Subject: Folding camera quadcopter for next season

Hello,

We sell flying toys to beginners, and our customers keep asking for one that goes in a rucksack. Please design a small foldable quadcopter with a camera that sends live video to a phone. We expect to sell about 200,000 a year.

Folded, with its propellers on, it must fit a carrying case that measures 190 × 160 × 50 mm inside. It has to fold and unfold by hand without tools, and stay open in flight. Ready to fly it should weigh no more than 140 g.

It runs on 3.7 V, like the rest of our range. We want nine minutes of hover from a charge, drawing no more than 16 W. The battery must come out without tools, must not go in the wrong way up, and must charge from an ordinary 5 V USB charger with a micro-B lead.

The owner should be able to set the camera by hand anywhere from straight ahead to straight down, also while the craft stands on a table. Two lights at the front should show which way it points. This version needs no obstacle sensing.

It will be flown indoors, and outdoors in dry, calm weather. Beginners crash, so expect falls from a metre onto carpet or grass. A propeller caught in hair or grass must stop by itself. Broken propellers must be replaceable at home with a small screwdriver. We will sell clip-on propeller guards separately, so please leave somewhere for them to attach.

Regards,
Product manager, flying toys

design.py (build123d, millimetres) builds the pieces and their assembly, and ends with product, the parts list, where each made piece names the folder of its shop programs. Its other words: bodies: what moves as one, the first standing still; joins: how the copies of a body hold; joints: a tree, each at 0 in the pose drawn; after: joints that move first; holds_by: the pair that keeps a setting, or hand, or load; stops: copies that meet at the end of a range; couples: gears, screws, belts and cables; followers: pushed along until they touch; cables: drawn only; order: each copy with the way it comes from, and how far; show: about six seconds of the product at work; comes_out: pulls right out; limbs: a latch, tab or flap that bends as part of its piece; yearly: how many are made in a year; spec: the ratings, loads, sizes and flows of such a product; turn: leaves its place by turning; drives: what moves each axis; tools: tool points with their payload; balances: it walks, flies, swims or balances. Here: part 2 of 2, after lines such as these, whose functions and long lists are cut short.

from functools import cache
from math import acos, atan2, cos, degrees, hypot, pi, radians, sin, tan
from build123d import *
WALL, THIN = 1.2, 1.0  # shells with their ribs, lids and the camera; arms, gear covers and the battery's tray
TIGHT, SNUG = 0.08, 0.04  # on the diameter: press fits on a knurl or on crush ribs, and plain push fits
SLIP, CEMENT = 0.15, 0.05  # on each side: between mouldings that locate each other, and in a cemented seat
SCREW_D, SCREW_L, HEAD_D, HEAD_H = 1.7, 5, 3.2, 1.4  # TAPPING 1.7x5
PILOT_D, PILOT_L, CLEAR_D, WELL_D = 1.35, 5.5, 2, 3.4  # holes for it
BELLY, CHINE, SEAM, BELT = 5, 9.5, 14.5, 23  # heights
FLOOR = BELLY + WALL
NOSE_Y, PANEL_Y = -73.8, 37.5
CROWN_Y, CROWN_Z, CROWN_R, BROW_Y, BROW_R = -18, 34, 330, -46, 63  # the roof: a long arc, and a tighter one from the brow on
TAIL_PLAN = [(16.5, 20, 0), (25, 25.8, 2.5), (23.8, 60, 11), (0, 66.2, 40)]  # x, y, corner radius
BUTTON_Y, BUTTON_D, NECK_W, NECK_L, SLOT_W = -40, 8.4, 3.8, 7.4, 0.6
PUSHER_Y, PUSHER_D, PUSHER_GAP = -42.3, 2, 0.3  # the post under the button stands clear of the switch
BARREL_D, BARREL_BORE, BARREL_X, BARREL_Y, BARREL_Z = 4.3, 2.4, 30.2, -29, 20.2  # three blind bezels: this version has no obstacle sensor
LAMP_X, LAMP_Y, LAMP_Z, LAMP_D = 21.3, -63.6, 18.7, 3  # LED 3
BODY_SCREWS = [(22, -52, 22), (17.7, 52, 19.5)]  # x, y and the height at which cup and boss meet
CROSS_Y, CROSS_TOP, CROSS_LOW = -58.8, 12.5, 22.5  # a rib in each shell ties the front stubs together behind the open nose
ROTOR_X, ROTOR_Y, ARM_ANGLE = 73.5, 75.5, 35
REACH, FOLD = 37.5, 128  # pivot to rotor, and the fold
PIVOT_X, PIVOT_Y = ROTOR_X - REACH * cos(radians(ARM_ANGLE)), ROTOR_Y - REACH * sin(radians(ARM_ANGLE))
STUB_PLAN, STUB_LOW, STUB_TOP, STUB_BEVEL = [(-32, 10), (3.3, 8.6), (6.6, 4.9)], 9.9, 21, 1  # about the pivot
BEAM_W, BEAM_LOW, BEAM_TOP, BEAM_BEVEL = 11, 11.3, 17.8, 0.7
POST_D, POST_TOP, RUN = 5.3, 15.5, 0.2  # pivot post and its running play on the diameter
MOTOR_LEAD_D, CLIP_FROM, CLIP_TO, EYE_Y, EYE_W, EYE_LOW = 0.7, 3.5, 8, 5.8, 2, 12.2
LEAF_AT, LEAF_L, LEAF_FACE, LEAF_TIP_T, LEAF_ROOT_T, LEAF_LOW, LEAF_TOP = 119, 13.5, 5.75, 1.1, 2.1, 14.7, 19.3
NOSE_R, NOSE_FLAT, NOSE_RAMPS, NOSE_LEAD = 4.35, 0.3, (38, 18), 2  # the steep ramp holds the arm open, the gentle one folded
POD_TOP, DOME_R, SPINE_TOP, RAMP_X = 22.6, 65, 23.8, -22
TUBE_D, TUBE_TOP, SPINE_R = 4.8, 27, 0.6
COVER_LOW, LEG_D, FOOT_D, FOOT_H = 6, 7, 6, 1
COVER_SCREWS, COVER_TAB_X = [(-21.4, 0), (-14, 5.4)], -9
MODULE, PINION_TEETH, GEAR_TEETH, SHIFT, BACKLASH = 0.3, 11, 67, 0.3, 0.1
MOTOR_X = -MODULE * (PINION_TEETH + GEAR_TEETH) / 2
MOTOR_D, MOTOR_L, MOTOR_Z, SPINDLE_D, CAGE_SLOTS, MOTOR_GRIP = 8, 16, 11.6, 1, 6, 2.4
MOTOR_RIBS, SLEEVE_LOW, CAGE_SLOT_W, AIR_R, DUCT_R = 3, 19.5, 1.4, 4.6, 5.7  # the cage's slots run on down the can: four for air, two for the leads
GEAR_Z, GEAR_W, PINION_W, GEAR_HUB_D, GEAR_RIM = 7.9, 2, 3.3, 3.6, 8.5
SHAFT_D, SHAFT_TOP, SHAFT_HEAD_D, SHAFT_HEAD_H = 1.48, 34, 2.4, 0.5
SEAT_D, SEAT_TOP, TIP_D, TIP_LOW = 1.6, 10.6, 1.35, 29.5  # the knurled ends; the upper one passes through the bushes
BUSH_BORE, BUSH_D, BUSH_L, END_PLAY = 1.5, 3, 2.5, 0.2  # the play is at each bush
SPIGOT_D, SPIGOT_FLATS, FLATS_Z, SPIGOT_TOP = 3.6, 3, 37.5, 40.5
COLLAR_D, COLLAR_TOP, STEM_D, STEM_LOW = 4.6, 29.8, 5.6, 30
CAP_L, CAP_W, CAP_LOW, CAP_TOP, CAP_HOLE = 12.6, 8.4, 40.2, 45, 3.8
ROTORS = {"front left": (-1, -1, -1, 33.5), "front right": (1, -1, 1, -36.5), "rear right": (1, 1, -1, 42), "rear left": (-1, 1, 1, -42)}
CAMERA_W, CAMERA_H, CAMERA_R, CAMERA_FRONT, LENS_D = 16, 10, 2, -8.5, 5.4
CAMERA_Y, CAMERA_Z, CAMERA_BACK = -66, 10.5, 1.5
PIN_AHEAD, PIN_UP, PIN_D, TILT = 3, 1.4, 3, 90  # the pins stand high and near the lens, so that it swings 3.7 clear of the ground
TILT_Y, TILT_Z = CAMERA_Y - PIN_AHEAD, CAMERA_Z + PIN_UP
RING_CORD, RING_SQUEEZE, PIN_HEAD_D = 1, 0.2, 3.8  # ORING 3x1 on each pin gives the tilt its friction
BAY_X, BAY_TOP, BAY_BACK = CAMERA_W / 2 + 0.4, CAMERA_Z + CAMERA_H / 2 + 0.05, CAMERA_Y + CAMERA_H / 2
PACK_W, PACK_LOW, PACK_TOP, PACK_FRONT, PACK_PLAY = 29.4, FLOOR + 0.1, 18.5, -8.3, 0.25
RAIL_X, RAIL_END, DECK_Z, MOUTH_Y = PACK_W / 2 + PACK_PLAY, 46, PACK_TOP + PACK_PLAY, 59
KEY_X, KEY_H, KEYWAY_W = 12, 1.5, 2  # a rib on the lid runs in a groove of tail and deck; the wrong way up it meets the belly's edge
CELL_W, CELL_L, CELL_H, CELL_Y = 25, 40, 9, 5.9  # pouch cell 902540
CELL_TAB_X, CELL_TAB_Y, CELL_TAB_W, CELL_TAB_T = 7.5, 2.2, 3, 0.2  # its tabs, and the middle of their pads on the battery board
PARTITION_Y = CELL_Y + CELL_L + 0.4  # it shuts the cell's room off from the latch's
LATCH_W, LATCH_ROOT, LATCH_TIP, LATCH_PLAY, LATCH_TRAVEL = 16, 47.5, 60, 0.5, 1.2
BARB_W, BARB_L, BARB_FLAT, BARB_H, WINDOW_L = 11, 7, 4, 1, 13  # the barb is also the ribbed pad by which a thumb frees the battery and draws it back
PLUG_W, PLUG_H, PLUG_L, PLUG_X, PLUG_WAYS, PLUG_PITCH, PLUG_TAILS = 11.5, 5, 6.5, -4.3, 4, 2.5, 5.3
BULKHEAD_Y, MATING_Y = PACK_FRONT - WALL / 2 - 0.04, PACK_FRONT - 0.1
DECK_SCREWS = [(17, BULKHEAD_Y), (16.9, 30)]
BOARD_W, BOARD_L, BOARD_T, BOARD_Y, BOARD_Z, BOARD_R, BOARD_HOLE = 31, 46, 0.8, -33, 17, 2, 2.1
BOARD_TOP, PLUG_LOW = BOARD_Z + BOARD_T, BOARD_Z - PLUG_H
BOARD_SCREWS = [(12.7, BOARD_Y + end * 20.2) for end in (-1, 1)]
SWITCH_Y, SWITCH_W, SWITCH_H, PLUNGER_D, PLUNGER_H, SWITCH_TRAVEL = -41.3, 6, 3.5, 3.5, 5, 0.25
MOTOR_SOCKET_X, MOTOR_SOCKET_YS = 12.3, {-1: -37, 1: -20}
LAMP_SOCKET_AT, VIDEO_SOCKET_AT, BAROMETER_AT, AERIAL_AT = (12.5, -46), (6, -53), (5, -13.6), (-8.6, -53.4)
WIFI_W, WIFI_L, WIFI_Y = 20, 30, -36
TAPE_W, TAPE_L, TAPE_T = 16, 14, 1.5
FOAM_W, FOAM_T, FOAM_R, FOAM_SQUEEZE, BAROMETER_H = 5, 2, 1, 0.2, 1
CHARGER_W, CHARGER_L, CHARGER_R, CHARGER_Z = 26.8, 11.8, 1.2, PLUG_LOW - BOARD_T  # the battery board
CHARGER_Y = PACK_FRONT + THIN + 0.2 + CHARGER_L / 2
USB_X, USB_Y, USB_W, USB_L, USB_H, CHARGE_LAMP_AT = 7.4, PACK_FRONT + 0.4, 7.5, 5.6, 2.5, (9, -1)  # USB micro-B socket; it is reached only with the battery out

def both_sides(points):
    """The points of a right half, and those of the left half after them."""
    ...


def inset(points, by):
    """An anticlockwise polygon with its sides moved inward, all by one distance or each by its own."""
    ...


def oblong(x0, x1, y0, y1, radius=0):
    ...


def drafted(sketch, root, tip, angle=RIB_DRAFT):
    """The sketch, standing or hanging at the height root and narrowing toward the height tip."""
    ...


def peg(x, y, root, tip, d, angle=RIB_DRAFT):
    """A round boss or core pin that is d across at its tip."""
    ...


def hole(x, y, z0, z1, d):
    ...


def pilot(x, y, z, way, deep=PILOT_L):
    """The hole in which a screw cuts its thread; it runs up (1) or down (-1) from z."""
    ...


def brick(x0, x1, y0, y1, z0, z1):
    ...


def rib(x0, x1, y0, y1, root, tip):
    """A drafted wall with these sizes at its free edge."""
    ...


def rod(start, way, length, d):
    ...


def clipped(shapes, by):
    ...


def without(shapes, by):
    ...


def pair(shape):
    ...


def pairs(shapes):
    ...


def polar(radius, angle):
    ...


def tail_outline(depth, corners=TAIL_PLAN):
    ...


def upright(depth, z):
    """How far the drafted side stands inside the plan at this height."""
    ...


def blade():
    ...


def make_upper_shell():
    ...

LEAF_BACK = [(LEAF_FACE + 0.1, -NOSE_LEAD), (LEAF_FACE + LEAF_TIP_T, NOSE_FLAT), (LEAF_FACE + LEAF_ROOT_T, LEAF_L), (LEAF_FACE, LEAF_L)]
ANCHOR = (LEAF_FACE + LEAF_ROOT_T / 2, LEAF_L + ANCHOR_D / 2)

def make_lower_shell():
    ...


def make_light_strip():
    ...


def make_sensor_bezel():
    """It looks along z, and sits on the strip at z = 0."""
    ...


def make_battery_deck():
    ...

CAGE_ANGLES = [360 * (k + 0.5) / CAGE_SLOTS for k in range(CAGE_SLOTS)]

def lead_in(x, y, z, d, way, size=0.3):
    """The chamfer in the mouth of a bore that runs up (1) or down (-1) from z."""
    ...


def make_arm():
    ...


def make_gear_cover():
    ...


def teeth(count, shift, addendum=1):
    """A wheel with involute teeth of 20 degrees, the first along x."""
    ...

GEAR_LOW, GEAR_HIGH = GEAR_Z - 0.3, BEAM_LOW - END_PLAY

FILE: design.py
@cache
def make_main_gear():
    relief = (GEAR_W - THIN) / 2
    with BuildPart() as gear:
        with BuildSketch(Plane.XY.offset(GEAR_Z)):
            add(teeth(GEAR_TEETH, -SHIFT))
        extrude(amount=GEAR_W)
        with BuildSketch(Plane.XY.offset(GEAR_Z), Plane.XY.offset(GEAR_Z + GEAR_W - relief)):
            Circle(GEAR_RIM)
        extrude(amount=relief, mode=Mode.SUBTRACT)
        add(hole(0, 0, GEAR_LOW, GEAR_HIGH, GEAR_HUB_D))
        fillet([edge for edge in gear.edges() if abs(edge.center().Z - GEAR_Z - GEAR_W / 2) < THIN * 0.6 and edge.is_closed], 0.3)
        with Locations((0, 0, GEAR_HIGH)):
            Hole((SEAT_D - TIGHT) / 2)
            with PolarLocations(5.3, 6, 30):
                Hole(1.75)
        add(lead_in(0, 0, GEAR_LOW, SEAT_D - TIGHT, 1), mode=Mode.SUBTRACT)
    return gear.part


@cache
def make_pinion():
    with BuildPart() as pinion:
        with BuildSketch(Plane.XY.offset(GEAR_LOW)):
            add(teeth(PINION_TEETH, SHIFT, 0.78))
        extrude(amount=PINION_W)
        with BuildSketch(Plane.XY.offset(GEAR_LOW)):  # a bore with three crush ribs
            Circle((SPINDLE_D - SNUG / 2) / 2)
            with PolarLocations((SPINDLE_D - TIGHT) / 2 + 0.25, 3, 60):
                Circle(0.25, mode=Mode.SUBTRACT)
        extrude(amount=PINION_W, mode=Mode.SUBTRACT)
        add(lead_in(0, 0, GEAR_LOW + PINION_W, SPINDLE_D, -1, 0.15), mode=Mode.SUBTRACT)
    return pinion.part


def shaft_profile(journal):
    """Head, seat of the gear, journal and seat of the adapter."""
    end, head, seat, tip = GEAR_LOW - SHAFT_HEAD_H, SHAFT_HEAD_D / 2, SEAT_D / 2, TIP_D / 2
    step = [(seat, SEAT_TOP), (journal / 2, SEAT_TOP)] if journal < SEAT_D else []
    return [(0, end), (head - 0.15, end), (head, end + 0.15), (head, GEAR_LOW), (seat + 0.15, GEAR_LOW), (seat, GEAR_LOW + 0.15), *step,
            (journal / 2, TIP_LOW - 0.2 - 3 * (journal / 2 - tip)), (tip, TIP_LOW - 0.2), (tip, SHAFT_TOP - 0.4), (tip - 0.2, SHAFT_TOP), (0, SHAFT_TOP)]


def make_rotor_shaft():
    with BuildPart() as shaft:
        with BuildSketch(Plane.XZ):
            Polygon(*shaft_profile(SHAFT_D), align=None)
        revolve()
    return shaft.part


def spigot(play=0):
    """The adapter's spigot with its two flats; with play, the propeller's bore."""
    flats = [brick(side * (SPIGOT_FLATS + play) / 2, side * SPIGOT_D, -SPIGOT_D, SPIGOT_D, FLATS_Z + play, SPIGOT_TOP) for side in (1, -1)]
    return without(peg(0, 0, COLLAR_TOP, SPIGOT_TOP, SPIGOT_D + play), flats)


def make_hub_adapter():
    """It is pressed on until its bore bottoms on the shaft's end, which sets the rotor's end play."""
    with BuildPart() as adapter:
        add([hole(0, 0, TUBE_TOP + END_PLAY, COLLAR_TOP, COLLAR_D), spigot()])
        chamfer(adapter.edges().group_by(Axis.Z)[-1], 0.25)
        add([hole(0, 0, TUBE_TOP, TIP_LOW, SHAFT_D), hole(0, 0, TIP_LOW, SHAFT_TOP, TIP_D - TIGHT), lead_in(0, 0, TUBE_TOP + END_PLAY, SHAFT_D, 1),
             pilot(0, 0, SPIGOT_TOP, -1, PILOT_L - 0.5)], mode=Mode.SUBTRACT)
    return adapter.part


def cap_pockets():
    return pair(peg(CAP_L / 2 - 2.2, 0, CAP_LOW - 1, CAP_LOW + 2.8, 1.5, 2))


@cache
def make_propeller_b():
    """It turns anticlockwise, seen from above."""
    with BuildPart() as propeller:
        with BuildSketch(Plane.XY.offset(CAP_LOW)):
            Polygon(*both_sides([(0, -CAP_W / 2 - 1.1), (CAP_L / 2 + 2.2, 0), (0, CAP_W / 2 + 1.1)]), align=None)
            fillet(vertices().filter_by(lambda v: abs(v.X) > 1), 2.6)
            fillet(vertices().filter_by(lambda v: abs(v.X) < 1), 5.8)
        extrude(amount=CAP_TOP - CAP_LOW)
        fillet(propeller.edges().group_by(Axis.Z)[-1], 1.3)
        add([blade(), blade().rotate(Axis.Z, 180), peg(0, 0, CAP_LOW, STEM_LOW, STEM_D)])
        add([spigot(0.1), lead_in(0, 0, STEM_LOW, SPIGOT_D + 0.3, 1, 0.25), hole(0, 0, SPIGOT_TOP, SPIGOT_TOP + WALL, CLEAR_D), peg(0, 0, CAP_TOP, SPIGOT_TOP + WALL, CAP_HOLE, 2)], mode=Mode.SUBTRACT)
        add(cap_pockets(), mode=Mode.SUBTRACT)
    return propeller.part


def make_propeller_a():
    """It turns clockwise."""
    with BuildPart() as propeller:
        add(make_propeller_b())
        mirror(about=Plane.XZ, mode=Mode.REPLACE)
    return propeller.part


# ---- Camera: it looks along z, and its pins lie along x
LENS_FACE, LENS_BARREL, SENSOR_W = -CAMERA_FRONT, 4.4, 6.8
RING_X, PIN_END = BAY_X + 0.7, BAY_X + 1.4


def camera_outline(depth):
    return oblong(-CAMERA_W / 2 + depth, CAMERA_W / 2 - depth, -CAMERA_H / 2 + depth, CAMERA_H / 2 - depth, CAMERA_R - depth)


def camera_room():
    with BuildPart() as room:
        add([drafted(camera_outline(WALL), 0, LENS_FACE - WALL), drafted(camera_outline(WALL), 0, -CAMERA_BACK, 0)])
        fillet(room.edges().group_by(Axis.Z)[-1], 0.4)
    return [room.part]


def make_camera_case():
    with BuildPart() as case:
        add([drafted(camera_outline(0), PIN_AHEAD, LENS_FACE), drafted(camera_outline(0), PIN_AHEAD, -CAMERA_BACK)])
        fillet(case.edges().group_by(Axis.Z)[-1], 0.6)
        add([peg(0, 0, LENS_FACE, LENS_FACE + 0.7, LENS_D - 0.3, 10), rod((-PIN_END, PIN_UP, PIN_AHEAD), (1, 0, 0), 2 * PIN_END, PIN_D),
             *pair(rod((PIN_END, PIN_UP, PIN_AHEAD), (1, 0, 0), THIN, PIN_HEAD_D))])
        chamfer(case.edges().group_by(Axis.X)[0] + case.edges().group_by(Axis.X)[-1], 0.3)
        add(camera_room(), mode=Mode.SUBTRACT)
        add(pair(rib(SENSOR_W / 2 + 0.1, SENSOR_W / 2 + 0.1 + WALL, -CAMERA_H / 2 + 0.5, CAMERA_H / 2 - 0.5, LENS_FACE - 0.5, 2.5)))
        add(peg(0, 0, LENS_FACE + 0.7, LENS_FACE - WALL, 2.2, 20), mode=Mode.SUBTRACT)
    return case.part


def make_camera_back():
    with BuildPart() as back:
        with BuildSketch(Plane.XY.offset(-CAMERA_BACK)):
            add(camera_outline(0))
        extrude(amount=-WALL)
        chamfer(back.edges().group_by(Axis.Z)[0], 0.4)
        with BuildSketch(Plane.XY.offset(-CAMERA_BACK)):
            add(camera_outline(WALL + CEMENT))
        extrude(amount=CAMERA_BACK)
        chamfer(back.edges().group_by(Axis.Z)[-1], 0.25)
        with BuildSketch(Plane.XY.offset(-CAMERA_BACK)):
            Rectangle(CAMERA_W - 4 * WALL, CAMERA_H - 4 * WALL)
        extrude(amount=CAMERA_BACK, mode=Mode.SUBTRACT)
        with BuildSketch(Plane.XY.offset(-CAMERA_BACK)):
            with GridLocations(SENSOR_W, 1, 2, 1):
                Rectangle(WALL, 4)
        extrude(amount=CAMERA_BACK + 0.9)
        with BuildSketch():
            SlotOverall(5.6, 1.2)
        extrude(amount=-3, mode=Mode.SUBTRACT)
    return back.part


# ---- Battery module
def pack_outline(depth):
    """Its rear end is flush with the tail."""
    (x, y, _), tip = TAIL_PLAN[2:]
    return tail_outline(depth, [(PACK_W / 2, PACK_FRONT, 2.2), (PACK_W / 2, tip[1] + (y - tip[1]) * PACK_W / 2 / x, 2.2), tip])


TRAY_TOP, PACK_FLOOR = PACK_TOP - WALL, PACK_LOW + THIN


def socket_notches():
    """In the tray's front wall, for the battery's socket and the USB socket."""
    return [rib(x - w / 2 - SLIP, x + w / 2 + SLIP, PACK_FRONT - 1, PACK_FRONT + THIN + 0.15, PACK_TOP, PLUG_LOW - SLIP) for x, w in ((PLUG_X, PLUG_W), (USB_X, USB_W))]


def tray_form(depth):
    return drafted(pack_outline(depth), TRAY_TOP, PACK_LOW + depth)


def make_battery_tray():
    floor, seat_x, seat_end = PACK_FLOOR - 0.4, CHARGER_W / 2 - 1, CHARGER_Y + CHARGER_L / 2 + 0.1
    with BuildPart() as tray:
        add(tray_form(0))
        fillet(tray.edges().group_by(Axis.Z)[0], 0.6)
        add([tray_form(THIN), *socket_notches()], mode=Mode.SUBTRACT)
        # The partition behind the cell, and the ledges and stops of the battery board
        add(clipped([rib(-PACK_W, PACK_W, PARTITION_Y, PARTITION_Y + THIN, floor, TRAY_TOP),
                     *pairs(rib(seat_x, PACK_W, y, y + THIN, floor, CHARGER_Z) for y in (CHARGER_Y - 4, CHARGER_Y + 2)),
                     *pair(rib(seat_x - 0.5, PACK_W, seat_end, seat_end + THIN - 0.1, floor, PLUG_LOW + 1))], tray_form(THIN / 2)))
        with BuildSketch(Plane.XY.offset(PACK_LOW)):
            add(oblong(-LATCH_W / 2 - WALL, LATCH_W / 2 + WALL, LATCH_ROOT, LATCH_TIP + WALL))
            add(oblong(-LATCH_W / 2, LATCH_W / 2, LATCH_ROOT - 1, LATCH_TIP), mode=Mode.SUBTRACT)
        extrude(amount=THIN, mode=Mode.SUBTRACT)
        with BuildSketch(Plane.YZ):
            Polygon((LATCH_TIP - BARB_L, PACK_LOW), (LATCH_TIP - BARB_FLAT, PACK_LOW - BARB_H), (LATCH_TIP, PACK_LOW - BARB_H), (LATCH_TIP, PACK_LOW), align=None)
            with Locations(*[(LATCH_TIP - BARB_FLAT * k / 3, PACK_LOW - BARB_H) for k in (1, 2)]):
                Rectangle(0.5, 0.5, rotation=45, mode=Mode.SUBTRACT)
        extrude(amount=BARB_W / 2, both=True)
    return tray.part


def make_battery_lid():
    with BuildPart() as lid:
        with BuildSketch(Plane.XY.offset(TRAY_TOP)):
            add(pack_outline(0))
            with Locations(CHARGE_LAMP_AT):  # the charging lamp's window
                Circle(0.75, mode=Mode.SUBTRACT)
        extrude(amount=WALL)
        chamfer(lid.faces().sort_by(Axis.Z)[-1].outer_wire().edges(), 0.3)
        with BuildSketch(Plane.XY.offset(TRAY_TOP)):  # a lip in the latch's room locates it for the weld
            add(pack_outline(THIN + 0.1))
            add(pack_outline(2 * THIN + 0.15), mode=Mode.SUBTRACT)
            add(oblong(-PACK_W, PACK_W, PACK_FRONT, PARTITION_Y + THIN + 0.1), mode=Mode.SUBTRACT)
        extrude(amount=-1)
        # The latch's stop, two ribs that hold the battery board down, the tab over the USB socket, and the key
        add([rib(-BARB_W / 2, BARB_W / 2, LATCH_TIP - THIN, LATCH_TIP, TRAY_TOP, PACK_FLOOR + LATCH_TRAVEL),
             *pair(rib(CHARGER_W / 2 - 0.9, CHARGER_W / 2 + 0.1, CHARGER_Y - 4, CHARGER_Y + 3, TRAY_TOP, PLUG_LOW + CEMENT)),
             rib(USB_X - USB_W / 2, USB_X + USB_W / 2, PACK_FRONT + 0.1, PACK_FRONT + 0.1 + THIN, TRAY_TOP, PLUG_LOW + USB_H + SLIP),
             rib(KEY_X - WALL / 2, KEY_X + WALL / 2, PACK_FRONT + 1, MOUTH_Y + 3, PACK_TOP, PACK_TOP + KEY_H)])
    return lid.part


# ---- Electrics
def make_flight_board():
    with BuildPart() as board:
        with BuildSketch():
            RectangleRounded(BOARD_W, BOARD_L, BOARD_R)
            with Locations(*[(x, y - BOARD_Y) for x, y in both_sides(BOARD_SCREWS)]):
                Circle(BOARD_HOLE / 2, mode=Mode.SUBTRACT)
        extrude(amount=BOARD_T)
    return board.part


def make_battery_board():
    with BuildPart() as board:
        with BuildSketch():
            RectangleRounded(CHARGER_W, CHARGER_L, CHARGER_R)
        extrude(amount=BOARD_T)
    return board.part


def make_barometer_foam():
    """Dry open-cell foam, which the deck's hood presses over the sensor."""
    with BuildPart() as foam:
        with BuildSketch():
            RectangleRounded(FOAM_W, FOAM_W, FOAM_R)
        extrude(amount=FOAM_T)
    return foam.part


# ---- Bought parts
ON_FLOOR = (Align.CENTER, Align.CENTER, Align.MIN)


def turned(*profile):
    with BuildPart() as part:
        with BuildSketch(Plane.XZ):
            Polygon(*profile, align=None)
        revolve()
    return part.part


def make_screw():
    with BuildPart() as screw:
        add(turned((0, -SCREW_L), (0.15, -SCREW_L), (SCREW_D / 2, 1.35 - SCREW_L), (SCREW_D / 2, 0), (HEAD_D / 2, 0), (HEAD_D / 2, 0.8), (1.1, HEAD_H), (0, HEAD_H)))
        with BuildSketch(Plane.XY.offset(HEAD_H)):
            Rectangle(1.7, 0.4)
            Rectangle(0.4, 1.7)
        extrude(amount=-0.7, mode=Mode.SUBTRACT)
    return screw.part


def make_motor():
    return turned((SPINDLE_D / 2 + 0.02, 0), (MOTOR_D / 2 - 0.3, 0), (MOTOR_D / 2, 0.3), (MOTOR_D / 2, MOTOR_L - 0.3), (MOTOR_D / 2 - 0.3, MOTOR_L), (0, MOTOR_L), (0, MOTOR_L - 2), (SPINDLE_D / 2 + 0.02, MOTOR_L - 2))


def make_motor_rotor():
    return turned((0, GEAR_LOW - MOTOR_Z), (SPINDLE_D / 2, GEAR_LOW - MOTOR_Z), (SPINDLE_D / 2, MOTOR_L - 2.05), (0, MOTOR_L - 2.05))


def make_bush():
    return turned((BUSH_BORE / 2, 0), (BUSH_D / 2 - 0.2, 0), (BUSH_D / 2, 0.2), (BUSH_D / 2, BUSH_L - 0.2), (BUSH_D / 2 - 0.2, BUSH_L), (BUSH_BORE / 2, BUSH_L))


def make_friction_ring():
    with BuildPart() as ring:
        Torus((PIN_D + RING_CORD) / 2, RING_CORD / 2)
    return ring.part

def make_foot():
    return turned((0, -FOOT_H), (FOOT_D / 2 - 0.5, -FOOT_H), (FOOT_D / 2, 0), (0, 0))


def make_lamp():
    with BuildPart() as lamp:
        Cylinder(LAMP_D / 2, 5.16, align=ON_FLOOR)
        fillet(lamp.edges().sort_by(Axis.Z)[-1], 1.45)
        Cylinder(1.9, 1, align=ON_FLOOR)
        with GridLocations(2.5, 1, 2, 1):
            Box(0.5, 0.5, 4, align=(Align.CENTER, Align.CENTER, Align.MAX))
    return lamp.part


def block(x, y, z, radius=0):
    with BuildPart() as part:
        Box(x, y, z, align=ON_FLOOR)
        if radius:
            fillet(part.edges().filter_by(Axis.Y), radius)
    return part.part


def make_cell():
    """As it lies in the tray; the plus tab is at -x."""
    with BuildPart() as cell:
        add(block(CELL_W, CELL_L, CELL_H, 2).moved(Pos(0, CELL_Y + CELL_L / 2, PACK_FLOOR)))
        add(pair(brick(CELL_TAB_X - CELL_TAB_W / 2, CELL_TAB_X + CELL_TAB_W / 2, CELL_TAB_Y - CELL_TAB_W / 2, CELL_Y, PLUG_LOW, PLUG_LOW + CELL_TAB_T)))
    return cell.part


def make_camera_module():
    with BuildPart() as module:
        with Locations((0, 0, 0.9)):
            Box(7.2, 7.2, 0.8, align=ON_FLOOR)
            Box(SENSOR_W, SENSOR_W, 3.6, align=ON_FLOOR)
            Cylinder(LENS_BARREL / 2, LENS_FACE - WALL - 0.9, align=ON_FLOOR)
            Cylinder(1, LENS_FACE - 0.9, align=ON_FLOOR)
        fillet(module.edges().sort_by(Axis.Z)[-1], 0.6)
    return module.part


def make_wifi_module():
    with BuildPart() as module:
        Box(WIFI_W, WIFI_L, 0.8, align=ON_FLOOR)
        with Locations((0, 2, 0)):
            Box(14, 15, 2.8, align=ON_FLOOR)
        with Locations((0, 2 - WIFI_L / 2, 0)):
            Box(9, 4, 2, align=ON_FLOOR)
    return module.part


def blades():
    """Two for each pole; the first is higher, and keys the connector."""
    return [brick(x - 0.3, x + 0.3, 0, 4.5, (PLUG_H - high) / 2, (PLUG_H + high) / 2) for x, high in zip(PLUG_XS, (3.8, 2.6, 2.6, 2.6))]


PLUG_XS = [(k - (PLUG_WAYS - 1) / 2) * PLUG_PITCH for k in range(PLUG_WAYS)]


def make_battery_plug():  # without its solder tails
    with BuildPart() as plug:
        add([brick(-PLUG_W / 2, PLUG_W / 2, -PLUG_L, 0, 0, PLUG_H), *blades()])
        chamfer(plug.edges().group_by(Axis.Y)[-1], 0.25)
    return plug.part


def make_battery_socket():  # without its solder tails and the flare of its slots
    return without(brick(-PLUG_W / 2, PLUG_W / 2, 0, PLUG_L, 0, PLUG_H), blades())


def make_usb_socket():
    """Its mouth looks toward -y."""
    with BuildPart() as usb:
        with BuildSketch(Plane.XZ):
            Polygon(*both_sides([(USB_W / 2 - 0.9, 0), (USB_W / 2, 0.9), (USB_W / 2, USB_H)]), align=None)
        extrude(amount=-USB_L)
        with BuildSketch(Plane.XZ):
            Polygon(*both_sides([(2.7, 0.35), (3.45, 1.1), (3.45, 2.2)]), align=None)
            with Locations((0, 1.6)):
                Rectangle(5, 0.6, mode=Mode.SUBTRACT)
        extrude(amount=-3.5, mode=Mode.SUBTRACT)
    return usb.part


def make_power_switch():  # without its legs
    return without(block(SWITCH_W, SWITCH_W, SWITCH_H), hole(0, 0, SWITCH_H - 1 - SWITCH_TRAVEL, SWITCH_H, PLUNGER_D + 0.1))


def make_switch_plunger():
    return turned((0, SWITCH_H - 1), (PLUNGER_D / 2, SWITCH_H - 1), (PLUNGER_D / 2, PLUNGER_H), (0, PLUNGER_H))


# Wire-to-board connectors: length, width and height of the socket, height of the plug's top, and pitch
EH2, BLADE2, BLADE4 = (7.5, 3.8, 6, 8.1, 2.5), (4.3, 3.2, 4.2, 5.7, 1.25), (6.8, 3.2, 4.2, 5.7, 1.25)


def plug_nose(kind, grip=0):
    long, wide, high, *_ = kind
    return [brick(0.5 - long / 2, long / 2 - 0.5, 0.5 - (wide - grip) / 2, (wide - grip) / 2 - 0.5, 1, high), brick(-0.6, 0.6, 0, wide / 2, 2, high)]


def socket(kind):  # without its pins
    return without(block(*kind[:3]), plug_nose(kind, SNUG))


def plug(kind):
    long, wide, high, top, _ = kind
    with BuildPart() as part:
        add([*plug_nose(kind), brick(-long / 2, long / 2, 0.3 - wide / 2, wide / 2, high, top)])
    return part.part


# ---- Places
NAMES = list(ROTORS)
ARMS = [Location((side * ROTOR_X, end * ROTOR_Y, 0), 90 - side * 90 + side * end * ARM_ANGLE) for side, end, _, _ in ROTORS.values()]
HUBS = [Location((side * ROTOR_X, end * ROTOR_Y, 0), heading) for side, end, _, heading in ROTORS.values()]
PIVOTS = [(side * PIVOT_X, end * PIVOT_Y) for side, end, _, _ in ROTORS.values()]
FROM_BELOW = Rot(180, 0, 0)
CAMERA, CONNECTOR = Location((0, CAMERA_Y, CAMERA_Z), (90, 0, 0)), Pos(PLUG_X, MATING_Y, PLUG_LOW)
MOTOR_SOCKETS = [Location((side * MOTOR_SOCKET_X, MOTOR_SOCKET_YS[end], BOARD_TOP), -90 * end) for side, end, _, _ in ROTORS.values()]
LAMP_SOCKETS = [Location((side * LAMP_SOCKET_AT[0], LAMP_SOCKET_AT[1], BOARD_TOP), 90) for side in (-1, 1)]
VIDEO_SOCKET = Location((*VIDEO_SOCKET_AT, BOARD_TOP))
LAMPS = [Location((side * LAMP_X, LAMP_Y + 1, LAMP_Z), (90, 0, 90)) for side in (-1, 1)]
WIFI_Z = FLOOR + TAPE_T

if __name__ == "__main__":
    arm, cover, foot, bush, screw = make_arm(), make_gear_cover(), make_foot(), make_bush(), make_screw()
    motor, rotor, pinion, gear, shaft, adapter = make_motor(), make_motor_rotor(), make_pinion(), make_main_gear(), make_rotor_shaft(), make_hub_adapter()
    propeller_a, propeller_b, lamp, ring, tape = make_propeller_a(), make_propeller_b(), make_lamp(), make_friction_ring(), block(TAPE_W, TAPE_L, TAPE_T)
    motor_socket, motor_plug, lamp_socket, lamp_plug = socket(EH2), plug(EH2), socket(BLADE2), plug(BLADE2)
    assembly = Compound(children=[
        Location() * make_lower_shell(),  # Lower shell-1
        Location() * make_upper_shell(),  # Upper shell-1
        Location() * make_battery_deck(),  # Battery deck-1
        Location() * make_light_strip(),  # Light strip-1
        Location((0, NOSE_Y + upright(0, BARREL_Z - BARREL_D / 2), BARREL_Z), (90, 0, 0)) * make_sensor_bezel(),  # Sensor bezel-1
        *[place * lamp for place in LAMPS],  # Lamp
        *[place * arm for place in ARMS],  # Arm
        *[place * cover for place in ARMS],  # Gear cover
        *[place * Pos(0, 0, FOOT_H) * foot for place in ARMS],  # Foot
        *[place * Pos(0, 0, z) * bush for z in (BEAM_LOW, TUBE_TOP - BUSH_L) for place in ARMS],  # Bush
        *[place * Pos(MOTOR_X, 0, MOTOR_Z) * motor for place in ARMS],  # Motor
        *[place * Pos(MOTOR_X, 0, MOTOR_Z) * rotor for place in ARMS],  # Motor rotor
        *[place * Pos(MOTOR_X, 0, 0) * pinion for place in ARMS],  # Pinion
        *[place * gear for place in ARMS],  # Main gear
        *[place * shaft for place in ARMS],  # Rotor shaft
        *[place * adapter for place in HUBS],  # Hub adapter
        *[place * propeller_a for place in HUBS[::2]],  # Propeller A
        *[place * propeller_b for place in HUBS[1::2]],  # Propeller B
        *[place * Pos(0, 0, SPIGOT_TOP + WALL) * screw for place in HUBS],  # Propeller screw
        *[place * Pos(x, y, BEAM_LOW - THIN) * FROM_BELOW * screw for place in ARMS for x, y in COVER_SCREWS],  # Cover screw
        *[Pos(x, y, POST_TOP - WALL) * FROM_BELOW * screw for x, y in PIVOTS],  # Pivot screw
        *[Pos(x, y, z - WALL) * FROM_BELOW * screw for x, y, z in both_sides(BODY_SCREWS)],  # Shell screw
        *[Pos(x, y, DECK_Z + WALL) * screw for x, y in both_sides(DECK_SCREWS)],  # Deck screw
        *[Pos(x, y, BOARD_TOP) * screw for x, y in both_sides(BOARD_SCREWS)],  # Board screw
        CAMERA * make_camera_case(),  # Camera case-1
        CAMERA * make_camera_back(),  # Camera back-1
        CAMERA * make_camera_module(),  # Camera module-1
        *[CAMERA * Pos(side * RING_X, PIN_UP, PIN_AHEAD) * Rot(0, 90, 0) * ring for side in (-1, 1)],  # Friction ring
        Pos(0, WIFI_Y, WIFI_Z) * make_wifi_module(),  # WiFi module-1
        Pos(0, WIFI_Y, FLOOR) * tape,  # Foam tape-1
        Pos(0, BOARD_Y, BOARD_Z) * make_flight_board(),  # Flight board-1
        Pos(0, SWITCH_Y, BOARD_TOP) * make_power_switch(),  # Power switch-1
        Pos(0, SWITCH_Y, BOARD_TOP) * make_switch_plunger(),  # Switch plunger-1
        Pos(*BAROMETER_AT, BOARD_TOP) * block(2, 2.5, BAROMETER_H),  # Barometer-1
        Pos(*BAROMETER_AT, BOARD_TOP + BAROMETER_H) * make_barometer_foam(),  # Barometer foam-1
        *[place * motor_socket for place in MOTOR_SOCKETS],  # Motor socket
        *[place * motor_plug for place in MOTOR_SOCKETS],  # Motor plug
        *[place * lamp_socket for place in LAMP_SOCKETS],  # Lamp socket
        *[place * lamp_plug for place in LAMP_SOCKETS],  # Lamp plug
        VIDEO_SOCKET * socket(BLADE4),  # Video socket-1
        VIDEO_SOCKET * plug(BLADE4),  # Video plug-1
        CONNECTOR * make_battery_plug(),  # Battery plug-1
        Location() * make_battery_tray(),  # Battery tray-1
        Location() * make_battery_lid(),  # Battery lid-1
        Pos(0, CHARGER_Y, CHARGER_Z) * make_battery_board(),  # Battery board-1
        CONNECTOR * make_battery_socket(),  # Battery socket-1
        Pos(USB_X, USB_Y, PLUG_LOW) * make_usb_socket(),  # USB socket-1
        Location() * make_cell(),  # Cell-1
    ])


# ---- Leads
LEAD_D = 0.6
UP, DOWN = [0, 0, 1], [0, 0, -1]


def listed(vector):
    return [round(v, 3) for v in vector]


def spot(place, *point):
    return (place * Pos(*point)).position


def lead(colour, corners, d=LEAD_D, bodies=("frame",)):
    """A wire along corners, each of them rounded; bodies names what carries each corner, the last one all that follow."""
    corners, through = [Vector(c) for c in corners], []
    ways = [(b - a).normalized() for a, b in zip(corners, corners[1:])]
    for k, corner in enumerate(corners):
        before, after = ways[max(k - 1, 0)], ways[min(k, len(ways) - 1)]
        reach = 3.05 * d * tan(radians(before.get_angle(after)) / 2) if 0 < k < len(ways) else 0
        for point, way in ((corner - before * reach, before), (corner + after * reach, after)):
            if not through or (point - Vector(through[-1][1])).length > 0.3:
                through.append([bodies[min(k, len(bodies) - 1)], listed(point), listed(way)])
    return {"d": d, "finish": f"{colour} plastic", "through": through}


def motor_lead(k, pole):
    """From the motor's cap down beside the can, along the arm to its clip, down into the trough and round the post on the side away from the mouth,
    through the eye at the stub's root, and in a loop to its plug."""
    side, end, turn, _ = ROTORS[NAMES[k]]
    arm = lambda x, y, z: Vector(*(m * v for m, v in zip((side, end, 1), spot(ARMS[2], x, y, z))))
    motor = lambda radius, z: (MOTOR_X + polar(radius, CAGE_ANGLES[2])[0], pole * polar(radius, CAGE_ANGLES[2])[1], z)
    stub = lambda x, y, z: (x - REACH, y, z)
    apart, high, low, eye = pole * MOTOR_LEAD_D / 2, BEAM_TOP - THIN - 0.9, STUB_LOW + WALL + 0.4, EYE_LOW + 0.5
    cap, over, beside = MOTOR_Z + MOTOR_L + 0.5, BOARD_TOP + EH2[3] + 2.8, BOARD_TOP + 4.6
    in_arm = [motor(2.9, cap), motor(DUCT_R - 0.45, cap), motor(DUCT_R - 0.45, high), (COVER_SCREWS[0][0] - 2, pole * 2.7, high), stub(CLIP_TO + 1.5, apart, high),
              stub(CLIP_FROM + 0.45, apart, high), stub(CLIP_FROM + 0.45, apart, low)]
    in_stub = [stub(*polar(3.85 - apart, 46 + 6 * pole), low), stub(*polar(3.8 - apart, 92), low), stub(-9, EYE_Y - apart, eye), stub(-19 if end < 0 else -23, EYE_Y - apart, eye)]
    pin = Vector(side * MOTOR_SOCKET_X, MOTOR_SOCKET_YS[end] + end * pole * EH2[4] / 2, BOARD_TOP + EH2[3])
    if end < 0:
        in_body = [(side * (23.5 + apart), -31, eye), (side * (22.5 + apart), -31, BELT + 1), (side * 17.5, pin.Y, over)]
    else:
        in_body = [(side * (20.3 + apart), 41, 8.5), (side * (20.3 + apart), 35.5, 8.5), (side * (20.3 + apart), 35.5, beside), (side * (15 + apart), 31, beside),
                   (side * (15 + apart), -3, beside), (side * (MOTOR_SOCKET_X + 1 + apart), -13, over)]
    colour = (("white", "black"), ("red", "blue"))[turn > 0][pole < 0]
    return lead(colour, [*(arm(*p) for p in in_arm + in_stub), *in_body, (pin.X, pin.Y, over), pin], MOTOR_LEAD_D, [f"arm {NAMES[k]}"] * len(in_arm) + ["frame"])


def lamp_lead(side, pole):
    pin, z = Vector(side * LAMP_SOCKET_AT[0], LAMP_SOCKET_AT[1] + pole * BLADE2[4] / 2, BOARD_TOP + BLADE2[3]), LAMP_Z - 1.25 * pole
    return lead("red" if pole > 0 else "white", [(side * LAMP_X, LAMP_Y + 5, z), (side * LAMP_X, LAMP_Y + 6.6, z), (side * 17.5, -53.5, z), (side * 17.5, pin.Y, z),
                                                 (side * 17.5, pin.Y, pin.Z + 2.5), (pin.X, pin.Y, pin.Z + 2.5), pin])


def video_lead(k, colour):
    x, y, top, front = VIDEO_SOCKET_AT[0] + (k - 1.5) * BLADE4[4], VIDEO_SOCKET_AT[1], BOARD_TOP + BLADE4[3], BOARD_Y - BOARD_L / 2 - 1.5
    return lead(colour, [(x, WIFI_Y - 9, WIFI_Z + 0.8), (x, WIFI_Y - 9, 14), (x, front, 14), (x, front, top + 2.3), (x, y, top + 2.3), (x, y, top)])


# Supply rails
#   VBAT  3.7 V, 4.2 A in hover and 8.5 A at most: cell -> its two tabs -> protection on the battery board (it trips at 13 A) -> battery socket
#     -> battery plug under the flight board, two blades of 7 A for each pole
#   VUSB  5 V, 0.3 A: USB socket -> charger on the battery board, which stops when the thermistor beside the cell's tabs passes 45 C
#   +3V0  50 mA: regulator U5 on the flight board, for controller, inertial sensor, barometer and radio
#   VCAM  3.7 V, 0.35 A: switched by Q6 -> video socket -> WiFi module, which feeds the camera module through the flat lead
# Loads and inputs
#   Motors: VBAT and one low-side transistor each (Q1 to Q4, 5 A and 20 A in pulses) over a 10 milliohm shunt -> motor socket (3 A) -> two 28 AWG leads through stub, pivot and arm.
#     1.25 A in hover; a blocked one would draw 6 A from a full cell. The controller reads each shunt and holds its motor to 2 A by the pulse width,
#     and stops all four when one has been at that limit for 0.3 s with less than half the pulse width
#   Lamps: 20 mA each, switched by Q5 -> lamp sockets -> two leads each
#   Power button: SW1 on the board wakes the controller; a long press turns all transistors off, which stops the rotors
cables = [
    *[motor_lead(k, pole) for k in range(4) for pole in (1, -1)],
    *[lamp_lead(side, pole) for side in (-1, 1) for pole in (1, -1)],
    *[video_lead(k, colour) for k, colour in enumerate(("red", "black", "yellow", "white"))],
    lead("#c8801e", [(0, CAMERA_Y - 0.9, CAMERA_Z), (0, BAY_BACK - 1, CAMERA_Z), (0, BAY_BACK, BELT - 2.5), (0, CROSS_Y + 0.5, BELT - 2.5), (0, CROSS_Y + 1.5, 15), (0, WIFI_Y - 18, WIFI_Z + 1.4),
                     (0, WIFI_Y - WIFI_L / 2, WIFI_Z + 1.4)], 0.2, ["camera", "camera", "frame"]),
    lead("red", [(*AERIAL_AT, BOARD_TOP), (*AERIAL_AT, BELT), (AERIAL_AT[0] + 2, AERIAL_AT[1] + 26, BELT + 1)]),
]


# ---- Joints and order
def detent(k):
    """The leaf in a stub, which the arm's end bends outward."""
    side, end, _, _ = ROTORS[NAMES[k]]
    at = lambda x, y, z: [m * v for m, v in zip((side, end, 1), spot(Location((PIVOT_X, PIVOT_Y, 0), ARM_ANGLE + LEAF_AT), x, y, z))]
    corners = [at(*p, z) for p in [*inset(LEAF_BACK, -0.1)[:2], (LEAF_FACE + LEAF_ROOT_T + 0.1, LEAF_L - 0.3), (LEAF_FACE, LEAF_L - 1.2), (NOSE_R, -NOSE_LEAD - 0.1)] for z in (LEAF_LOW - 0.1, LEAF_TOP + 0.1)]
    return {"name": f"detent {NAMES[k]}", "of": "Lower shell-1", "box": [listed(map(pick, zip(*corners))) for pick in (min, max)],
            "at": listed(at(ANCHOR[0], LEAF_L - 0.5, (LEAF_LOW + LEAF_TOP) / 2)), "axis": [0, 0, side * end], "range": [0, 5]}


def folded(k):
    side, end, _, _ = ROTORS[NAMES[k]]
    return -side * end * FOLD


def put(copies, way=None, travel=20):
    return {"put": [copies] if isinstance(copies, str) else copies, **({"from": way, "travel": travel} if way else {})}


def copies(name, count, first=1):
    return [f"{name}-{n}" for n in range(first, first + count)]


def arm_steps(n):
    return [{"group": f"motor {n}", "steps": [put([f"Motor-{n}", f"Motor rotor-{n}"]), put(f"Pinion-{n}", DOWN, 8)]},
            {"group": f"gear {n}", "steps": [put(f"Rotor shaft-{n}"), put(f"Main gear-{n}", UP, 30)]},
            {"group": f"arm {n}", "steps": [put(f"Arm-{n}"), put(f"Bush-{n}", DOWN, 8), put(f"Bush-{n + 4}", UP, 8), put(f"@motor {n}", DOWN), put(f"@gear {n}", DOWN, 28),
                                            put(f"Hub adapter-{n}", UP, 12), put(f"Gear cover-{n}", DOWN, 10), put(copies("Cover screw", 2, 2 * n - 1), DOWN, 16), put(f"Foot-{n}", DOWN, 5)]}]


def stowed(share):
    """The arms folded by this share, with all blades lying parallel so that they pass each other."""
    moves = {}
    for k, (name, (_, _, _, heading)) in enumerate(ROTORS.items()):
        moves |= {f"fold {name}": share * folded(k), f"rotor {name}": 45 - heading - share * folded(k)}
    return moves


PROPELLERS = ["Propeller A-1", "Propeller B-1", "Propeller A-2", "Propeller B-2"]
NUMBERED = list(enumerate(NAMES, 1))
SOCKETS = [*copies("Motor socket", 4), *copies("Lamp socket", 2), "Video socket-1"]
PLUGS = [name.replace("socket", "plug") for name in SOCKETS]
BLACK, GLOSS = "#232426 plastic", "#1b1c1e plastic"
made = lambda name, material="ABS", finish=BLACK: {name: {"folder": name.lower().replace(" ", "_"), "material": material, "finish": finish}}
bought = lambda name, kind, material, finish, grams: {name: {"bought": kind, "material": material, "finish": finish, "grams": grams}}
MOTOR = "coreless brushed motor 8 x 16, 3.7 V 2 A, 17500 rpm a volt"
SWITCH = "tactile switch 6 x 6 x 5, 12 V 50 mA, with its own spring"
BUTTON_TURN = round(degrees((PUSHER_GAP + SWITCH_TRAVEL) / (BUTTON_Y + NECK_L - SWITCH_Y + PLUNGER_D / 2)), 1)
LATCH_LIFT = round(degrees(LATCH_TRAVEL / (LATCH_TIP - LATCH_ROOT)), 1)
spin = lambda turns: {f"rotor {name}": 360 * turns * turn for name, (_, _, turn, _) in ROTORS.items()}

product = {
    "name": "Folding camera quadcopter",
    "yearly": 200000,
    "balances": True,
    "pieces": {
        **made("Lower shell"), **made("Upper shell"), **made("Battery deck"), **made("Light strip", finish="white plastic"), **made("Sensor bezel"),
        **made("Arm", finish=GLOSS), **made("Gear cover", finish=GLOSS), **made("Propeller A", "PP"), **made("Propeller B", "PP"),
        **made("Pinion", "PA6", "#e8a23a plastic"), **made("Main gear", "acetal (POM)", "white plastic"), **made("Hub adapter", "acetal (POM)", "white plastic"),
        **made("Rotor shaft", "stainless steel 420", "stainless steel"), **made("Camera case"), **made("Camera back"), **made("Battery tray"), **made("Battery lid"),
        **made("Flight board", "FR4", "green plastic"), **made("Battery board", "FR4", "green plastic"), **made("Barometer foam", "foam", "black foam"),
        **{f"{name} screw": {"bought": f"TAPPING {SCREW_D}x{SCREW_L}"} for name in ("Propeller", "Cover", "Pivot", "Shell", "Deck", "Board")},
        "Lamp": {"bought": "LED 3", "finish": "clear"},
        "Friction ring": {"bought": f"ORING {PIN_D}x{RING_CORD}"},
        "Foot": {"bought": f"FOOT {FOOT_D}x{FOOT_H}"},
        **bought("Motor", MOTOR, "steel", "nickel", 3.4), **bought("Motor rotor", MOTOR, "steel", "steel", 0.11),
        **bought("Bush", "oiled sintered bronze bush 1.5 x 3 x 2.5", "sintered bronze", "bronze", 0.09),
        **bought("Camera module", "camera module 720p with lens and flat lead, 3.3 V 0.2 W", "plastic", "black plastic", 0.5),
        **bought("WiFi module", "WiFi video module 2.4 GHz with printed aerial, 3.7 V 1.1 W", "FR4", "blue plastic", 2.2),
        **bought("Foam tape", "double-sided foam tape 16 x 14 x 1.5", "foam", "grey foam", 0.04),
        **bought("Power switch", SWITCH, "plastic", "steel", 0.2), **bought("Switch plunger", SWITCH, "plastic", "black plastic", 0.03),
        **bought("Barometer", "pressure sensor BMP280, 3.3 V", "steel", "steel", 0.02),
        **bought("Motor socket", "JST EH socket B2B-EH-A, 2 pins 3 A", "PA6", "white plastic", 0.15), **bought("Motor plug", "JST EH plug EHR-2, 2 pins 3 A", "PA6", "white plastic", 0.12),
        **bought("Lamp socket", "PicoBlade socket 53047-0210, 2 pins 1 A", "PA6", "white plastic", 0.05), **bought("Lamp plug", "PicoBlade plug 51021-0200, 2 pins 1 A", "PA6", "white plastic", 0.04),
        **bought("Video socket", "PicoBlade socket 53047-0410, 4 pins 1 A", "PA6", "white plastic", 0.09), **bought("Video plug", "PicoBlade plug 51021-0400, 4 pins 1 A", "PA6", "white plastic", 0.07),
        **bought("Battery plug", "keyed blade battery plug, right-angle, 4 ways at 2.5 mm, 7 A each", "PA6", "black plastic", 0.6),
        **bought("Battery socket", "keyed blade battery socket, right-angle, 4 ways at 2.5 mm, 7 A each", "PA6", "black plastic", 0.6),
        **bought("USB socket", "USB micro-B socket 10118194, 5 V 1.8 A", "steel", "nickel", 0.25),
        **bought("Cell", "lithium polymer cell 902540 with solder tabs, 3.7 V 800 mAh 25C", "aluminium", "aluminium", 19),
    },
    "bodies": {
        "frame": ["Lower shell-1"],
        **{f"arm {name}": [f"Arm-{n}", f"Gear cover-{n}", f"Foot-{n}", f"Bush-{n}", f"Bush-{n + 4}", f"Motor-{n}", *copies("Cover screw", 2, 2 * n - 1)] for n, name in NUMBERED},
        **{f"propeller {name}": [f"Rotor shaft-{n}", f"Main gear-{n}", f"Hub adapter-{n}", PROPELLERS[n - 1], f"Propeller screw-{n}"] for n, name in NUMBERED},
        **{f"armature {name}": [f"Motor rotor-{n}", f"Pinion-{n}"] for n, name in NUMBERED},
        "camera": ["Camera case-1", "Camera back-1", "Camera module-1", *copies("Friction ring", 2)],
        "battery": ["Battery tray-1", "Battery lid-1", "Battery board-1", "Battery socket-1", "USB socket-1", "Cell-1"],
        "plunger": ["Switch plunger-1"],
    },
    "joins": [
        *[[f"{a}-{n}", f"{b}-{n}", how] for n, _ in NUMBERED for a, b, how in (("Motor", "Arm", "press"), ("Bush", "Arm", "press"), ("Pinion", "Motor rotor", "press"),
          ("Main gear", "Rotor shaft", "press"), ("Hub adapter", "Rotor shaft", "press"), ("Foot", "Gear cover", "glue"))],
        *[[f"Bush-{n + 4}", f"Arm-{n}", "press"] for n, _ in NUMBERED],
        *[[name, "Light strip-1", "press"] for name in copies("Lamp", 2)],
        *[[name, "Flight board-1", "solder"] for name in (*SOCKETS, "Power switch-1", "Barometer-1", "Battery plug-1")],
        *[[name, "Battery board-1", "solder"] for name in ("Battery socket-1", "USB socket-1", "Cell-1")],
        *[[a, b, "press"] for a, b in zip(PLUGS, SOCKETS)],  # they hold by their own friction locks
        ["Barometer foam-1", "Battery deck-1", "press"],
        ["Battery lid-1", "Battery tray-1", "weld"],  # ultrasonic; the ridge that melts is not drawn
        ["Camera back-1", "Camera case-1", "glue"], ["Sensor bezel-1", "Light strip-1", "glue"],
        ["Foam tape-1", "Lower shell-1", "glue"], ["WiFi module-1", "Foam tape-1", "glue"],
        ["Cell-1", "Battery tray-1", "glue"],  # by thin transfer tape, which leaves it 1 mm to swell
    ],
    "joints": [
        # Before an arm is folded its blades are turned aside by hand; they are no lock
        *[{"name": f"fold {name}", "type": "hinge", "on": "frame", "moves": f"arm {name}", "at": [*PIVOTS[n - 1], SEAM], "axis": UP, "range": sorted((0, folded(n - 1))),
           "after": {f"rotor {name}": -45 * folded(n - 1) / FOLD}, "holds_by": [f"detent {name}", f"Arm-{n}"]} for n, name in NUMBERED],
        *[{"name": f"rotor {name}", "type": "hinge", "on": f"arm {name}", "moves": f"propeller {name}", "at": listed(spot(ARMS[n - 1], 0, 0, POD_TOP)), "axis": UP} for n, name in NUMBERED],
        *[{"name": f"motor {name}", "type": "hinge", "on": f"arm {name}", "moves": f"armature {name}", "at": listed(spot(ARMS[n - 1], MOTOR_X, 0, MOTOR_Z)), "axis": UP} for n, name in NUMBERED],
        {"name": "camera tilt", "type": "hinge", "on": "frame", "moves": "camera", "at": [0, TILT_Y, TILT_Z], "axis": [1, 0, 0], "range": [0, TILT], "holds_by": ["Friction ring-1", "Lower shell-1"]},
        {"name": "battery", "type": "slide", "on": "frame", "moves": "battery", "at": [0, 30, PLUG_LOW], "axis": [0, 1, 0], "range": [0, 75], "comes_out": True, "after": {"latch": LATCH_LIFT},
         "holds_by": ["latch", "Lower shell-1"]},
        {"name": "switch", "type": "slide", "on": "frame", "moves": "plunger", "at": [0, SWITCH_Y, BOARD_TOP + SWITCH_H], "axis": DOWN, "range": [0, SWITCH_TRAVEL]},
    ],
    "limbs": [
        *[detent(k) for k in range(4)],
        {"name": "button", "of": "Upper shell-1", "box": [[-BUTTON_D / 2 - 0.2, BUTTON_Y - BUTTON_D / 2 - 0.2, BELT - 1], [BUTTON_D / 2 + 0.2, BUTTON_Y + NECK_L - 0.2, CROWN_Z]],
         "at": [0, BUTTON_Y + NECK_L, CROWN_Z - 0.8], "axis": [1, 0, 0], "range": [0, BUTTON_TURN]},
        {"name": "latch", "of": "Battery tray-1", "box": [[-LATCH_W / 2 - 0.3, LATCH_ROOT, BELLY], [LATCH_W / 2 + 0.3, LATCH_TIP + 0.3, PACK_FLOOR + 0.3]],
         "at": [0, LATCH_ROOT, PACK_LOW + THIN / 2], "axis": [1, 0, 0], "range": [0, LATCH_LIFT]},
    ],
    "followers": [
        *[{"joint": f"detent {name}", "between": [f"detent {name}", f"Arm-{n}"], "toward": -1} for n, name in NUMBERED],
        {"joint": "switch", "between": ["Switch plunger-1", "button"], "toward": -1},
    ],
    "stops": [
        *[{"joint": f"fold {name}", "at": at, "between": [f"Arm-{n}", "Upper shell-1"]} for n, name in NUMBERED for at in (0, folded(n - 1))],
        *[{"joint": "camera tilt", "at": at, "between": ["Camera case-1", "Lower shell-1"]} for at in (0, TILT)],
        {"joint": "battery", "at": 0, "between": ["Battery tray-1", "Lower shell-1"]},
        {"joint": "latch", "at": LATCH_LIFT, "between": ["latch", "Battery lid-1"]},
    ],
    "couples": [{"follows": f"motor {name}", "drive": f"rotor {name}", "ratio": -GEAR_TEETH / PINION_TEETH, "between": [f"Pinion-{n}", f"Main gear-{n}"]} for n, name in NUMBERED],
    # 0.55 mN m an ampere through 67 : 11. Hover: 5700 rpm, 1.25 A and 30 g a rotor. Full throttle on a half-charged cell: 7000 rpm, 1.8 A and 45 g
    "drives": [{"joint": f"rotor {name}", "by": [f"Motor-{n}", f"Motor rotor-{n}"], "rated": 0.004, "peak": 0.0055, "speed": 42000} for n, name in NUMBERED],
    "tools": [{"on": "Camera case-1", "at": [0, CAMERA_Y - LENS_FACE, CAMERA_Z], "payload_kg": 0}],
    "cables": cables,
    "order": [
        *[step for n, _ in NUMBERED for step in arm_steps(n)],
        {"group": "camera", "steps": [put("Camera case-1"), put("Camera module-1", [0, 1, 0], 12), put("Camera back-1", [0, 1, 0], 8),
                                      put("Friction ring-1", [-1, 0, 0], 4), put("Friction ring-2", [1, 0, 0], 4)]},  # the rings stretch over the pins' heads
        {"group": "lights", "steps": [put("Light strip-1"), put(copies("Lamp", 2), [0, 1, 0], 10), put("Sensor bezel-1", [0, -1, 0], 5)]},
        {"group": "board", "steps": [put("Flight board-1"), put([*SOCKETS, "Barometer-1"], UP, 10), put(["Power switch-1", "Switch plunger-1"], UP, 10), put("Battery plug-1", DOWN, 10)]},
        {"group": "deck", "steps": [put("Battery deck-1"), put("Barometer foam-1", DOWN, 6)]},
        {"group": "charger", "steps": [put("Battery board-1"), put(["Battery socket-1", "USB socket-1"], UP, 10)]},
        # The cell's tabs are soldered to their pads in the open tray
        {"group": "battery", "steps": [put("Battery tray-1"), put("@charger", UP), put("Cell-1", UP), put("Battery lid-1", UP, 12)]},
        put("Lower shell-1"),
        {**put("@camera", UP, 25), "turn": {"at": [0, TILT_Y, TILT_Z], "axis": [1, 0, 0], "angle": TILT}},
        put("Foam tape-1", UP), put("WiFi module-1", UP), put("@lights", UP, 15), put("@board", UP, 15), put(copies("Board screw", 4), UP, 15),
        put("@deck", UP, 15), put(copies("Deck screw", 4), UP, 10),
        *[put(f"@arm {n}", UP, 15) for n, _ in NUMBERED],
        put(PLUGS, UP, 10), put("Upper shell-1", UP, 25), put([*copies("Pivot screw", 4), *copies("Shell screw", 4)], DOWN, 28),
        # The adapter's flats drive each propeller; its screw only holds it down, and is locked by the thread that it forms
        put(PROPELLERS, UP, 15), put(copies("Propeller screw", 4), UP, 10), put("@battery", [0, 1, 0], 77),
    ],
    "show": [
        {"move": stowed(0), "seconds": 0.4},
        {"move": stowed(1), "seconds": 1.1},
        {"move": stowed(0), "seconds": 1.1},
        {"move": {"button": BUTTON_TURN}, "seconds": 0.3},
        {"move": {"button": 0}, "light": True, "seconds": 0.3},
        {"move": {"camera tilt": 60}, "seconds": 0.7},
        {"move": spin(6), "seconds": 3, "steady": True},
    ],
    "spec": {"grams": 114, "size": [None, None, 45], "volts": 3.7, "watts": 16, "run_hours": 0.15},
}
